**Background**

Small vacuum lines on pumps, gauges, vent valves and laboratory rigs are joined with KF10 and KF16 flanges. Technicians open these joints often, in cramped places. We need a hinged clamping ring that holds two such flanges together and is worked by hand.

**Goals**

- One person fits and removes it without tools, from the side of a standing line, with no loose piece to lay down. Bringing it round a fresh seal takes no more than 50 N of pinch.
- It pulls the flanges onto the centering ring, metal to metal, and keeps them there.
- It survives the hardest hand closing without lasting deformation: 2 N·m on a grip that turns, or 100 N on one that is pulled.
- It weighs at most 75 g, since it often hangs on a thin gauge tube.
- Closed, it fits within 80 x 65 mm across the tube. Along the tube it takes at most 30 mm, including anything that turns.

**Constraints**

- Flanges to ISO 2861: rims 30 mm in diameter, backs sloped at 15 degrees, tube necks up to 20 mm.
- Two rims and the centering ring measure 9.9 ±0.1 mm across the rims' outer edges when tight, and 11.0 mm on an unsqueezed O-ring. The O-ring needs about 350 N to seat.
- The joint runs from high vacuum to 1.5 bar absolute, and from 0 to 150 °C, bakes included.
- It is used in clean rooms and wiped with isopropanol. It must not rust or shed.
- Volume is 50,000 a year. It is a mid-priced catalogue item, bought by the dozen, so cost matters, but not above a sound joint.
- We have machining, press work, moulding and assembly in house. Regular suppliers cover castings, forgings, extrusions, turned and cold-formed parts, sheet work, heat treatment, plating and standard hardware.

## Design

## What the flanges ask for

The flange backs slope at 15 degrees, so a groove drawn inward over both rims wedges them together. At a friction of 0.15 (8.5 degrees), each newton of radial pull gives 1/tan(23.5°) = 2.3 N of squeeze. On dry flanks at 0.3 it gives 1.6 N.

The seal sets the travel. It must close by 11.0 − 9.9 = 1.1 mm, so the two sides of the ring must approach by at least 1.1/tan 15° = 4.1 mm. The seal needs only 350 N. At 1.5 bar absolute the line pushes back with about 0.05 N/mm² x 616 mm² = 31 N, which is minor. The strength case is the strong hand.

## Closing the ring

| Choice | Option | Result |
|---|---|---|
| Closure | Over-centre latch | Quick, but its stroke is fixed. A stack 0.1 mm off moves the lugs by 0.7 mm or more, so it needs an adjusting screw as well |
| | **Swing bolt and wing nut** | Slower, but takes up any stack and holds by its thread |
| Hinge | One common pin | Fewer pieces, but the knuckles must interleave, which normally means two different halves |
| | **Link on two pins** | One more piece and pin. Both halves are the same part, and each settles on the flanges by itself |
| Halves | Sawn extrusion, machined | Stronger alloy, but groove and slots are milled on 100,000 halves a year |
| | Cast stainless steel | Strong, but nearly three times as heavy; the clamp would pass 100 g |
| | **Die-cast aluminium** | Groove and slots come from the die; lowest strength of the three |

The bolt acts 50.5 mm from the hinge pin and the flanges 25.5 mm, a lever of 2 to 1. Seating the O-ring takes 350/(2 x 2.3) = 76 N in the bolt, or about 110 N dry. That is roughly 0.1 N·m on an M5 nut.

At 2 N·m the bolt carries T/(0.2d) = 2/(0.2 x 0.005) = 2 kN. At a friction of 0.15 the squeeze is then at least 2 x 2 x 2.3 = 9 kN, carried by the web of the centering ring.

## A groove that fits the cone and leaves the die

The groove follows the cone of a 9.9 mm stack for 65 degrees each side of the crown. Beyond that it runs out on tangent flats to 10.4 mm wide at the joint face. The flats lead the rims in and keep at least 6 degrees of draft, where a full cone would fall to about 1.

The root is 32 mm in diameter. It clears the rims by 1 mm and leaves a back wall of 4.75 mm. The price is that an outer, overpressure centering ring does not fit. The bore is 22 mm, 1 mm clear of the largest neck all round. The groove's lips are 2.1 mm thick at the bore and 3 mm at the rims, which sets the body at 16.5 mm thick.

On a nominal stack the lugs are about 2.3 mm apart when the rims seat, and an estimated 1 mm at full torque, so the load goes into the flanges and not into the lugs.

## The ring of force

- **Pins:** 3 mm hardened dowels in double shear. At the bolt the cheeks are 5.9 mm apart, so bending gives 2000 x 5.9/8/2.65 = 560 MPa. Soft steel would bend; hardened stainless at 50 HRC does not.
- **Link:** 2.5 mm thick and 9 mm wide, with 3.2 mm holes. Stress is 2000/(5.8 x 2.5) = 138 MPa.
- **Bolt:** M5 x 0.8, 2000/14.2 = 141 MPa. The eye carries about 90 MPa on 21.8 mm².
- **Washer:** the nut pulls across an open fork 5.5 mm wide. A 10 mm washer bears on at least 26 mm² of it, at 76 MPa or less, and keeps the turning nut off the aluminium.
- **Thread:** its lead angle is 3.3 degrees, well under the friction angle, so it locks itself.

A lip 0.9 mm high at the lug's tip keeps a slack washer on the fork. To open, the user holds the lugs and backs the nut off about four turns. The washer is tipped over the lip and the bolt swings out.

The bolt is 40 mm from eye to tip. That lets it swing in with the whole nut on its thread while the lugs are still about 10 mm apart.

## Fingers and room along the tube

The wings span 27 mm, because whatever turns must stay within 30 mm along the tube. Gripped 11 mm from the axis, 2 N·m takes 91 N on each wing. Pushed at its very end, a wing bends just above the hub, where it is at least 5 mm wide, at about 91 x 12.6/(5 x 4.4²/6) = 71 MPa; A380 yields at about 160. The wings' backs curve in toward the hub, so they pass over the ring as they turn.

Zinc is the usual casting metal for such a nut, but it creeps in a 150 °C bake. The nut is therefore aluminium, with 10 mm of thread, two diameters.

## Pieces, materials and processes

| Piece | Count | Material | Process | What it asks of the shape |
|---|---|---|---|---|
| Clamp half | 2 | Aluminium A380 | Die cast; pin holes drilled, reamed and countersunk; tumbled | Groove and slots draw toward the joint face; 1 degree of draft outside, 2 in the slots |
| Hinge link | 1 | Steel C45 | Stamped, hardened, nickel-plated | One thickness; holes and webs no smaller than it |
| Swing bolt | 1 | Bolt steel 23MnB4 | Cold headed, thread rolled, eye drilled, hardened, nickel-plated | Ball-shaped eye with two flats |
| Wing nut | 1 | Aluminium A380 | Die cast, drilled, tapped, nickel-plated | Parting in the plane of the wings; oversize tap to leave room for nickel |
| Pin | 3 | Hardened stainless steel | Bought, 3 m6 x 16, ISO 8734 | Reamed seats, 0.012 to 0.028 mm tight |
| Washer | 1 | Plated steel | Bought, ISO 7089 M5 | Flat seat on the fork |

Using one casting for both halves leaves a pin hole empty in the lug under the nut. That costs less than a second die.

## Putting it together

1. Set the link in the ear of the first half and press in a pin, with the cheeks supported. The pin ends 0.15 mm under each face.
2. Put the second half over the link and press in its pin.
3. Set the bolt's eye in the first half's fork and press in the third pin.
4. Check that all three pivots swing freely.
5. Slip on the washer and run on the nut.

## Check against the brief

| Target | Verdict |
|---|---|
| No tools, fitted from the side, no loose piece | Fitting met, removal **missed** on dry flanks at a friction of 0.3, since they can stick: with each half turned 30 degrees the bore opens about 39 mm for a 30 mm rim. Nut and washer stay on the bolt, though nothing stops a user from unscrewing the nut completely. The bolt's tip must get a stop, such as a thread staked after assembly; the model has none yet |
| Pinch up to 50 N | To be tested; estimated at about 40 N with the whole nut on the thread |
| Flanges pulled metal to metal | To be tested on stacks from 9.8 to 10.0 mm; the bolt can pull 2 kN, and about 110 N seats a dry joint. That they stay there on a shaking pump and after bakes isn't shown, and needs a test of its own |
| 2 N·m without lasting deformation | **Missed** by the halves; pins, link, bolt and nut hold |
| 75 g | Met: 63 g |
| 80 x 65 mm across the tube, 30 mm along it | Met: 69 x 58 mm on the thickest stack, and 27 mm with the wings turning |
| 0 to 150 °C | To be tested; a bake adds creep in the aluminium |
| No rust or shedding | To be tested; steel is plated or stainless, and the halves are bare |
| Mid-market cost | Not costed; to be worked out at 50,000 a year, with the milled halves described below |

The miss at 2 N·m is the price of die-cast A380, which yields at about 160 MPa. At full torque the groove's corners and the flanks under the rims are estimated to reach about twice that elastically. They bed in at the first hard tightening and leave a set of about 0.2 mm in the lug gap, more on a stack 0.1 mm off. Torque and cycle tests must confirm the life. Before release, the die-cast halves must give way to ones milled from extrusion, in a stronger alloy and with thicker walls round the groove, so that the stress at 2 N·m stays well below yield, also during a bake at 150 °C. Alloy and walls have to be worked out together within the 75 g, and the milling raises the price.

Two more trade-offs remain. On a 9.8 mm stack the lugs are expected to meet just below full torque, well after the seal is home. And since tan 15° is 0.27, dry flanks at a friction of 0.3 can stick, so the halves may need a tap to let go. Before release, the bare groove needs a hard, slippery finish that keeps friction well below 0.27 and does not shed, proved by a removal test on dry flanges. Less friction also means more squeeze, so the halves' strength must be worked out with it. None of these changes is in the model yet: it still has the die-cast A380 halves, with the thinner walls and the bare groove.

design.py (build123d, millimetres) builds the pieces and their assembly, and ends with product, the parts list, where each made piece names the folder of its shop programs. Its other words: bodies: what moves as one, the first standing still; joins: how the copies of a body hold; joints: a tree, each at 0 in the pose drawn; after: joints that move first; holds_by: the pair that keeps a setting, or hand, or load; lifted: off the floor for this move; stops: copies that meet at the end of a range; order: each copy with the way it comes from, and how far; show: about six seconds of the product at work; comes_out: pulls right out; yearly: how many are made in a year; spec: the ratings, loads, sizes and flows of such a product.

FILE: design.py
from math import asin, degrees, radians, tan

from build123d import *


# Groove for two KF10 or KF16 flanges on their centering ring: ISO 2861, DIN 28403
BORE = 22
FLANGE_D = 30
STACK = 9.9  # two rims and the web of the centering ring
GROOVE_W = 9.8  # at the crown, on the flanges' outside diameter
FLANK = 15  # degrees, as the backs of the flanges
ROOT_D = 32
ROOT_R = 1.2
SEAT_ARC = 65  # degrees of cone each side of the crown; beyond it the flanks run out on their tangents
SEAT_X = (GROOVE_W - STACK) / 2 / tan(radians(FLANK))  # axis of the cone, and of the flanges when they bear all along it

# Clamp half: origin at the centre of its bore, ear toward +y, lug toward -y
RING_D = 41.5
THICK = 16.5  # at the joint face
GAP = 1.6  # between the halves when their bore is round
JOINT_X = GAP / 2
JOINT_FACE = Plane.YZ.offset(JOINT_X)
BACK_X = 12.4  # outer face of ear and lug
EAR_Y = 30.5
LUG_Y = -31.8
EAR_R = 5.5
BLEND_R = 5  # ring to ear and lug
LIP_H = 0.9  # keeps the washer on the fork
LIP_W = 1.3
LIP_R = 0.6
LIP_ROOT_R = 0.15
MOUTH_R = 1.5  # leads the bore over the flanges at the lug
CORNER_R = 0.8
EDGE_R = 0.5
DRAFT = 1  # outer faces
SLOT_DRAFT = 2
PIN_X = 6.7
CHEEK_Z = THICK / 2 - (PIN_X - JOINT_X) * tan(radians(DRAFT))  # the flat faces at the pins
HINGE_Y = 25.5
PIVOT_Y = -25
SLOT_FLOOR = 20.8  # of both slots, from the centre
LINK_SLOT = 2.8  # at the outer face
BOLT_SLOT = 5.5  # at the outer face
FORK_R = 1.5  # corners of the fork's floor
PIN_SEAT = 2.98  # reamed H7 through both cheeks: 0.012 to 0.028 tight
SEAT_MOUTH = 3.3  # countersunk in both faces

# Pin: hardened dowel ISO 8734, 3 m6 x 16, pressed into both cheeks until it is just under the face
PIN_D = 3
PIN_L = 16
PIN_CHAMFER = 0.3

# Hinge link: loose on both pins
LINK_PITCH = 13.2
LINK_T = 2.5
LINK_W = 9
LINK_HOLE = 3.2

# Swing bolt: M5 x 0.8, ISO 261, class 8.8
THREAD_D = 5
PITCH = 0.8
BOLT_UNDER = 0.07  # pitch diameter under basic: the middle of 6g, which leaves room for the nickel
BOLT_L = 40  # centre of the eye to the tip
THREAD_L = 25
TIP_CHAMFER = 0.6
EYE_D = 8
EYE_T = 5.2
EYE_HOLE = 3.2
NECK_R = 1

# Washer: ISO 7089 M5
WASHER_BORE = 5.3
WASHER_D = 10
WASHER_T = 1

# Wing nut: bears on y = 0, wings along x
HUB_H = 10
HUB_FOOT_D = 9.4
HUB_TOP_D = 8.6
CROWN = 0.3  # gives the top of the hub its draft
NUT_H = 22
SPAN = 27
WING_T = 4.4
WING_FOOT = (4, 1.5)  # the curved back leaves the hub
WING_BACK_R = 30
WING_TIP_R = 0.8
NOTCH_W = 9  # between the wings
NOTCH_R = 1.5
NOTCH_DROP = 0.6  # its floor lies this far inside the hub
NUT_DRAFT = 2
POCKET = {(9.7, 13): 2.8, (12.2, 20.8): 1.5, (6, 20.8): 1.4, (6, 13): 1.7}  # finger pocket: corners and their radii
POCKET_BACK_R = 25
POCKET_DEPTH = 0.7
POCKET_DRAFT = 25
POCKET_R = 0.6
NUT_EDGE_R = 0.4
COUNTERSINK = 5.4
TAP_OVER = 0.05  # oversize tap, 6H + 0.05, which leaves room for the nickel

# Movement, in degrees
SHUT = degrees(asin((JOINT_X - PIN_X + LINK_PITCH / 2) / (HINGE_Y - LUG_Y - CORNER_R)))  # empty, each half turns in until the lugs meet
FOLD = 179.5  # the link meets the floor of its slot
SWING_IN = -6  # the bolt meets the floor of the nut's fork
SWING_OUT = 194  # the bolt meets the floor of its own fork
RELEASE = 4 * 360  # the washer can be slid clear of the lip
WASHER_LIFT = PITCH * RELEASE / 360  # mm, up to the loosened nut
NUT_OFF = 27 * 360  # the nut leaves the bolt


def rise(run, angle):
    return run * tan(radians(angle))


def corners(sketch, *points):
    """The sketch's corner nearest to each point."""
    return [sketch.vertices().sort_by_distance(point)[0] for point in points]


def make_half_body():
    """The outside of a half, drafted away from the joint face."""
    lip_x = BACK_X + LIP_H
    ear = (BACK_X, EAR_Y - rise(BACK_X - JOINT_X, DRAFT))
    tip = (lip_x, LUG_Y + rise(lip_x - JOINT_X, DRAFT))
    root = (BACK_X, tip[1] + LIP_W)
    lip = (lip_x, root[1] - rise(LIP_H, SLOT_DRAFT))
    with BuildPart() as body:
        with BuildSketch() as outline:
            Circle(RING_D / 2)
            split(bisect_by=JOINT_FACE)
            Polygon((JOINT_X, LUG_Y), tip, lip, root, ear, (JOINT_X, EAR_Y), align=None)
            fillet(corners(outline, (BACK_X, RING_D / 2), (BACK_X, -RING_D / 2)), BLEND_R)
            fillet(corners(outline, ear), EAR_R)
            fillet(corners(outline, tip, lip), LIP_R)
            fillet(corners(outline, root), LIP_ROOT_R)
        extrude(amount=THICK, both=True)
        with BuildSketch(Plane.ZX):  # draft of the two flat faces
            with Locations((0, JOINT_X)):
                Trapezoid(THICK, RING_D, 90 - DRAFT, align=(Align.CENTER, Align.MIN))
        extrude(amount=RING_D, both=True, mode=Mode.INTERSECT)
        faces = body.faces().sort_by(Axis.Z)
        fillet([e for e in faces[0].edges() + faces[-1].edges() if e.center().X > GAP], EDGE_R)
    return body.part


def make_groove():
    """The KF16 clamp groove: the flanges' own cone, and flat lead-ins that take the flanges on an unsqueezed O-ring."""
    inner, outer = BORE / 4, RING_D / 2
    wide, narrow = (STACK / 2 + rise(FLANGE_D / 2 - r, FLANK) for r in (inner, outer))
    axis = Axis((SEAT_X, 0, 0), (0, 0, 1))
    with BuildPart() as groove:
        with BuildSketch(Plane.XZ) as section:
            with Locations((SEAT_X, 0)):
                Polygon((inner, -wide), (outer, -narrow), (outer, narrow), (inner, wide), align=None)
        revolve(axis=axis, revolution_arc=SEAT_ARC)
        extrude(section.sketch.rotate(axis, SEAT_ARC), amount=-outer)
        mirror(about=Plane.XZ)
        Cylinder(ROOT_D / 2, THICK, rotation=(0, 0, 180), mode=Mode.INTERSECT)
        fillet(groove.faces().filter_by(GeomType.CYLINDER).edges().filter_by(Axis.Z, reverse=True), ROOT_R)
    return groove.part


def make_slot(width, radius):
    """The room between two cheeks, which widens toward the joint face."""
    with BuildPart() as slot:
        with Locations((0, SLOT_FLOOR)):
            Box(RING_D / 2, RING_D / 2, width, align=(Align.MIN, Align.MIN, Align.CENTER))
        draft(slot.faces().filter_by(Axis.X, reverse=True), Plane.YZ.offset(BACK_X), SLOT_DRAFT)
        fillet(slot.edges().group_by(Axis.X)[1], radius)
    return slot.part


def make_half_casting():
    """A half as it leaves the die."""
    with BuildPart() as half:
        add(make_half_body())
        with BuildSketch() as inner:  # bore, and the rounded corners of the joint face
            with Locations((JOINT_X, LUG_Y)):
                Rectangle(RING_D, EAR_Y - LUG_Y, align=Align.MIN)
            Circle(BORE / 2, mode=Mode.SUBTRACT)
            fillet(corners(inner, (JOINT_X, EAR_Y)), EAR_R)
            fillet(corners(inner, (JOINT_X, -BORE / 2)), MOUTH_R)
            fillet(corners(inner, (JOINT_X, BORE / 2), (JOINT_X, LUG_Y)), CORNER_R)
        extrude(amount=THICK, both=True, mode=Mode.INTERSECT)
        add(make_groove(), mode=Mode.SUBTRACT)
        add(make_slot(LINK_SLOT, CORNER_R), mode=Mode.SUBTRACT)
        add(make_slot(BOLT_SLOT, FORK_R), rotation=(180, 0, 0), mode=Mode.SUBTRACT)
    return half.part


def make_clamp_half():
    with BuildPart() as half:
        add(make_half_casting())
        with Locations((PIN_X, HINGE_Y), (PIN_X, PIVOT_Y)):
            with Locations(Pos(Z=CHEEK_Z), Rot(X=180) * Pos(Z=CHEEK_Z)):
                CounterSinkHole(PIN_SEAT / 2, SEAT_MOUTH / 2, counter_sink_angle=90)
    return half.part


def make_hinge_link():
    with BuildPart() as link:
        with BuildSketch():
            SlotCenterToCenter(LINK_PITCH, LINK_W)
            with GridLocations(LINK_PITCH, 0, 2, 1):
                Circle(LINK_HOLE / 2, mode=Mode.SUBTRACT)
        extrude(amount=LINK_T / 2, both=True)
    return link.part


def make_swing_bolt():
    """Eye at the origin, its hole along y; the shank points to +z."""
    with BuildPart() as bolt:
        with BuildSketch(Plane.XZ) as profile:
            Circle(EYE_D / 2)
            split(bisect_by=Plane.YZ)
            Rectangle(THREAD_D / 2, BOLT_L, align=Align.MIN)
            fillet(corners(profile, (THREAD_D / 2, EYE_D / 2)), NECK_R)
            chamfer(corners(profile, (THREAD_D / 2, BOLT_L)), TIP_CHAMFER)
        revolve(axis=Axis.Z)
        Box(2 * EYE_D, EYE_T, 3 * BOLT_L, mode=Mode.INTERSECT)  # flats of the eye
        with Locations(Plane.XZ):
            Hole(EYE_HOLE / 2)
    return bolt.part


def make_nut_body():
    """The wing nut without its hole, drafted both ways from the plane of the wings."""
    tip, notch = (SPAN / 2, NUT_H), (NOTCH_W / 2, HUB_H - NOTCH_DROP)
    with BuildPart() as nut:
        with BuildSketch() as wings:
            with BuildLine():
                RadiusArc(WING_FOOT, tip, -WING_BACK_R)
                Polyline(tip, (NOTCH_W / 2, NUT_H), notch, (0, notch[1]), (0, WING_FOOT[1]), WING_FOOT)
            make_face()
            fillet(wings.vertices().group_by(Axis.Y)[-1], WING_TIP_R)
            fillet(corners(wings, notch), NOTCH_R)
            mirror(about=Plane.YZ)
        extrude(amount=WING_T / 2)
        draft(nut.faces().filter_by(Axis.Z, reverse=True), Plane.XY, NUT_DRAFT)
        fillet(nut.faces().sort_by(Axis.Z)[-1].edges(), NUT_EDGE_R)
        with BuildSketch(Plane.XY.offset(WING_T / 2)) as pockets:
            nose, heel, *inner = POCKET
            with BuildLine():
                RadiusArc(nose, heel, -POCKET_BACK_R)
                Polyline(heel, *inner, nose)
            make_face()
            for corner, radius in POCKET.items():
                fillet(corners(pockets, corner), radius)
            mirror(about=Plane.YZ)
        extrude(amount=-POCKET_DEPTH, mode=Mode.SUBTRACT)
        draft(nut.faces(Select.LAST).filter_by(Axis.Z, reverse=True), Plane.XY.offset(WING_T / 2), POCKET_DRAFT)
        fillet(nut.faces().filter_by(Axis.Z).group_by(Axis.Z)[1].edges(), POCKET_R)
        mirror(about=Plane.XY)
        with BuildSketch() as hub:
            Polygon((0, 0), (HUB_FOOT_D / 2, 0), (HUB_TOP_D / 2, HUB_H), (0, HUB_H + CROWN), align=None)
            fillet(corners(hub, (HUB_TOP_D / 2, HUB_H)), NUT_EDGE_R)
        revolve(axis=Axis.Y)
    return nut.part


def make_wing_nut():
    with BuildPart() as nut:
        add(make_nut_body())
        with Locations(Plane.XZ):
            Hole(THREAD_D / 2)
        chamfer(nut.faces().sort_by(Axis.Y)[0].inner_wires()[0].edges(), (COUNTERSINK - THREAD_D) / 2)
    return nut.part


def make_pin():
    with BuildPart() as pin:
        Cylinder(PIN_D / 2, PIN_L)
        chamfer(pin.edges().filter_by(GeomType.CIRCLE), PIN_CHAMFER)
    return pin.part


def make_washer():
    with BuildPart() as washer:
        with BuildSketch():
            Circle(WASHER_D / 2)
            Circle(WASHER_BORE / 2, mode=Mode.SUBTRACT)
        extrude(amount=WASHER_T)
    return washer.part


# Places: the halves hang on the link, and the bolt stands square to the fork under the washer
LINK = Pos(0, HINGE_Y, THICK / 2)
RIGHT, LEFT = (LINK * Rot(Y=flip) * Pos(X=LINK_PITCH / 2) * Rot(Z=-SHUT) * Pos(-PIN_X, -HINGE_Y) for flip in (0, 180))
PINS = [(half * Pos(PIN_X, y)).position for half, y in ((RIGHT, HINGE_Y), (LEFT, HINGE_Y), (RIGHT, PIVOT_Y))]
BOLT_WAY = Vector(-1, 0, 0).rotate(Axis.Z, SHUT)
BOLT = Pos(PINS[2]) * Rot(Z=SHUT) * Rot(90, -90, 0)
SEAT = ((LEFT * Pos(BACK_X, PIVOT_Y)).position - PINS[2]).dot(BOLT_WAY)  # eye to washer
NUT = BOLT * Pos(Z=SEAT + WASHER_T) * Rot(X=90)

if __name__ == "__main__":
    half, pin = make_clamp_half(), make_pin()
    assembly = Compound(children=[
        RIGHT * half,  # Clamp half-1
        LEFT * half,  # Clamp half-2
        LINK * make_hinge_link(),  # Hinge link-1
        *[Pos(at) * pin for at in PINS],  # Pin
        BOLT * make_swing_bolt(),  # Swing bolt-1
        BOLT * Pos(Z=SEAT) * make_washer(),  # Washer-1
        NUT * make_wing_nut(),  # Wing nut-1
    ])

product = {
    "name": "KF hinged clamping ring DN 10/16",
    "yearly": 50000,
    "pieces": {
        "Clamp half": {"folder": "clamp_half", "material": "aluminium A380", "finish": "aluminium"},
        "Hinge link": {"folder": "hinge_link", "material": "steel C45", "finish": "nickel"},
        "Swing bolt": {"folder": "swing_bolt", "material": "bolt steel 23MnB4", "finish": "nickel",
                       "threads": [{"male": True, "d": THREAD_D, "pitch": PITCH, "from": [0, 0, BOLT_L - THREAD_L], "to": [0, 0, BOLT_L]}]},
        "Wing nut": {"folder": "wing_nut", "material": "aluminium A380", "finish": "nickel",
                     "threads": [{"male": False, "d": THREAD_D, "pitch": PITCH, "from": [0, 0, 0], "to": [0, HUB_H, 0]}]},
        "Pin": {"bought": f"hardened dowel pin {PIN_D} m6 x {PIN_L}, stainless C1, ISO 8734", "material": "hardened stainless steel 420, 50 HRC",
                "finish": "stainless", "grams": 0.9},
        "Washer": {"bought": f"ISO7089 M{THREAD_D}"},
    },
    "bodies": {
        "bolt half": ["Clamp half-1", "Pin-1", "Pin-3"],
        "link": ["Hinge link-1"],
        "nut half": ["Clamp half-2", "Pin-2"],
        "bolt": ["Swing bolt-1"],
        "washer": ["Washer-1"],
        "nut": ["Wing nut-1"],
    },
    "joins": [["Pin-1", "Clamp half-1", "press"], ["Pin-2", "Clamp half-2", "press"], ["Pin-3", "Clamp half-1", "press"]],
    "joints": [
        {"name": "swing", "type": "hinge", "on": "bolt half", "moves": "bolt", "at": PINS[2], "axis": [0, 0, 1], "range": [SWING_IN, SWING_OUT],
         "after": {"unscrew": RELEASE, "lift": WASHER_LIFT}, "holds_by": ["Washer-1", "Clamp half-2"]},
        {"name": "unscrew", "type": "screw", "on": "bolt", "moves": "nut", "at": NUT.position, "axis": BOLT_WAY,
         "pitch": PITCH, "range": [0, NUT_OFF], "comes_out": True, "lifted": True},
        {"name": "lift", "type": "slide", "on": "bolt", "moves": "washer", "at": NUT.position, "axis": BOLT_WAY, "range": [0, WASHER_LIFT],
         "after": {"unscrew": RELEASE}},  # the washer is loose: it is tipped or flicked back over the lip
        # while one of these two stands open, the other can turn 5 degrees past 0
        {"name": "fold", "type": "hinge", "on": "bolt half", "moves": "link", "at": PINS[0], "axis": [0, 0, -1], "range": [0, FOLD],
         "after": {"unscrew": RELEASE, "lift": WASHER_LIFT, "swing": 90}, "holds_by": "hand"},
        {"name": "open", "type": "hinge", "on": "link", "moves": "nut half", "at": PINS[1], "axis": [0, 0, -1], "range": [0, FOLD],
         "after": {"unscrew": RELEASE, "lift": WASHER_LIFT, "swing": 90}, "holds_by": "hand"},
    ],
    "stops": [  # empty, the lugs meet; on flanges they stand apart
        {"joint": "unscrew", "at": 0, "between": ["Wing nut-1", "Washer-1"]},
        {"joint": "lift", "at": 0, "between": ["Washer-1", "Clamp half-2"]},
        {"joint": "lift", "at": WASHER_LIFT, "between": ["Washer-1", "Wing nut-1"]},
        {"joint": "swing", "at": SWING_IN, "between": ["Swing bolt-1", "Clamp half-2"]},
        {"joint": "swing", "at": SWING_OUT, "between": ["Swing bolt-1", "Clamp half-1"]},
        {"joint": "fold", "at": 0, "between": ["Clamp half-2", "Clamp half-1"]},
        {"joint": "fold", "at": FOLD, "between": ["Hinge link-1", "Clamp half-1"]},
        {"joint": "open", "at": 0, "between": ["Clamp half-2", "Clamp half-1"]},
        {"joint": "open", "at": FOLD, "between": ["Clamp half-2", "Hinge link-1"]},
    ],
    "order": [
        {"put": ["Clamp half-1"]},
        {"put": ["Hinge link-1"], "from": [0, 1, 0], "travel": 15},
        {"put": ["Pin-1"], "from": [0, 0, 1], "travel": 20},
        {"put": ["Clamp half-2"], "from": [-1, 0, 0], "travel": 20},
        {"put": ["Pin-2"], "from": [0, 0, 1], "travel": 20},
        {"put": ["Swing bolt-1"], "from": [0, -1, 0], "travel": 15},
        {"put": ["Pin-3"], "from": [0, 0, 1], "travel": 20},
        {"put": ["Washer-1"], "from": BOLT_WAY, "travel": 30},
        {"put": ["Wing nut-1"], "from": BOLT_WAY, "travel": 30},
    ],
    "show": [
        {"move": {"unscrew": RELEASE, "lift": WASHER_LIFT}, "seconds": 1.3},
        {"move": {"swing": 100}, "seconds": 0.7},
        {"move": {"fold": 30, "open": 30}, "seconds": 1},
        {"move": {"fold": 0, "open": 0}, "seconds": 1},
        {"move": {"swing": 0}, "seconds": 0.7},
        {"move": {"unscrew": 0, "lift": 0}, "seconds": 1.3},
    ],
    "spec": {
        "mates": [["Clamp half-1", "KF16 clamp", [0, 0, THICK / 2], [0, 0, 1]]],
        "vacuum": [], "wetted": [],  # the clamp lies wholly on the air side of the seal
        "mbar": 1e-8, "bar": 1.5, "bake_c": 150, "range_c": [0, 150],  # of the clamped joint with an FKM ring; bar absolute
        "size": [69, 55, THICK], "grams": 63,  # with the wing nut
        # the full torque on the wing nut; overtightened, the lugs meet as a stop
        "loads": [{"joint": "unscrew", "newton_metres": 2}, {"on": "Swing bolt-1", "newtons": 2000, "way": BOLT_WAY, "at": NUT.position}],
    },
}
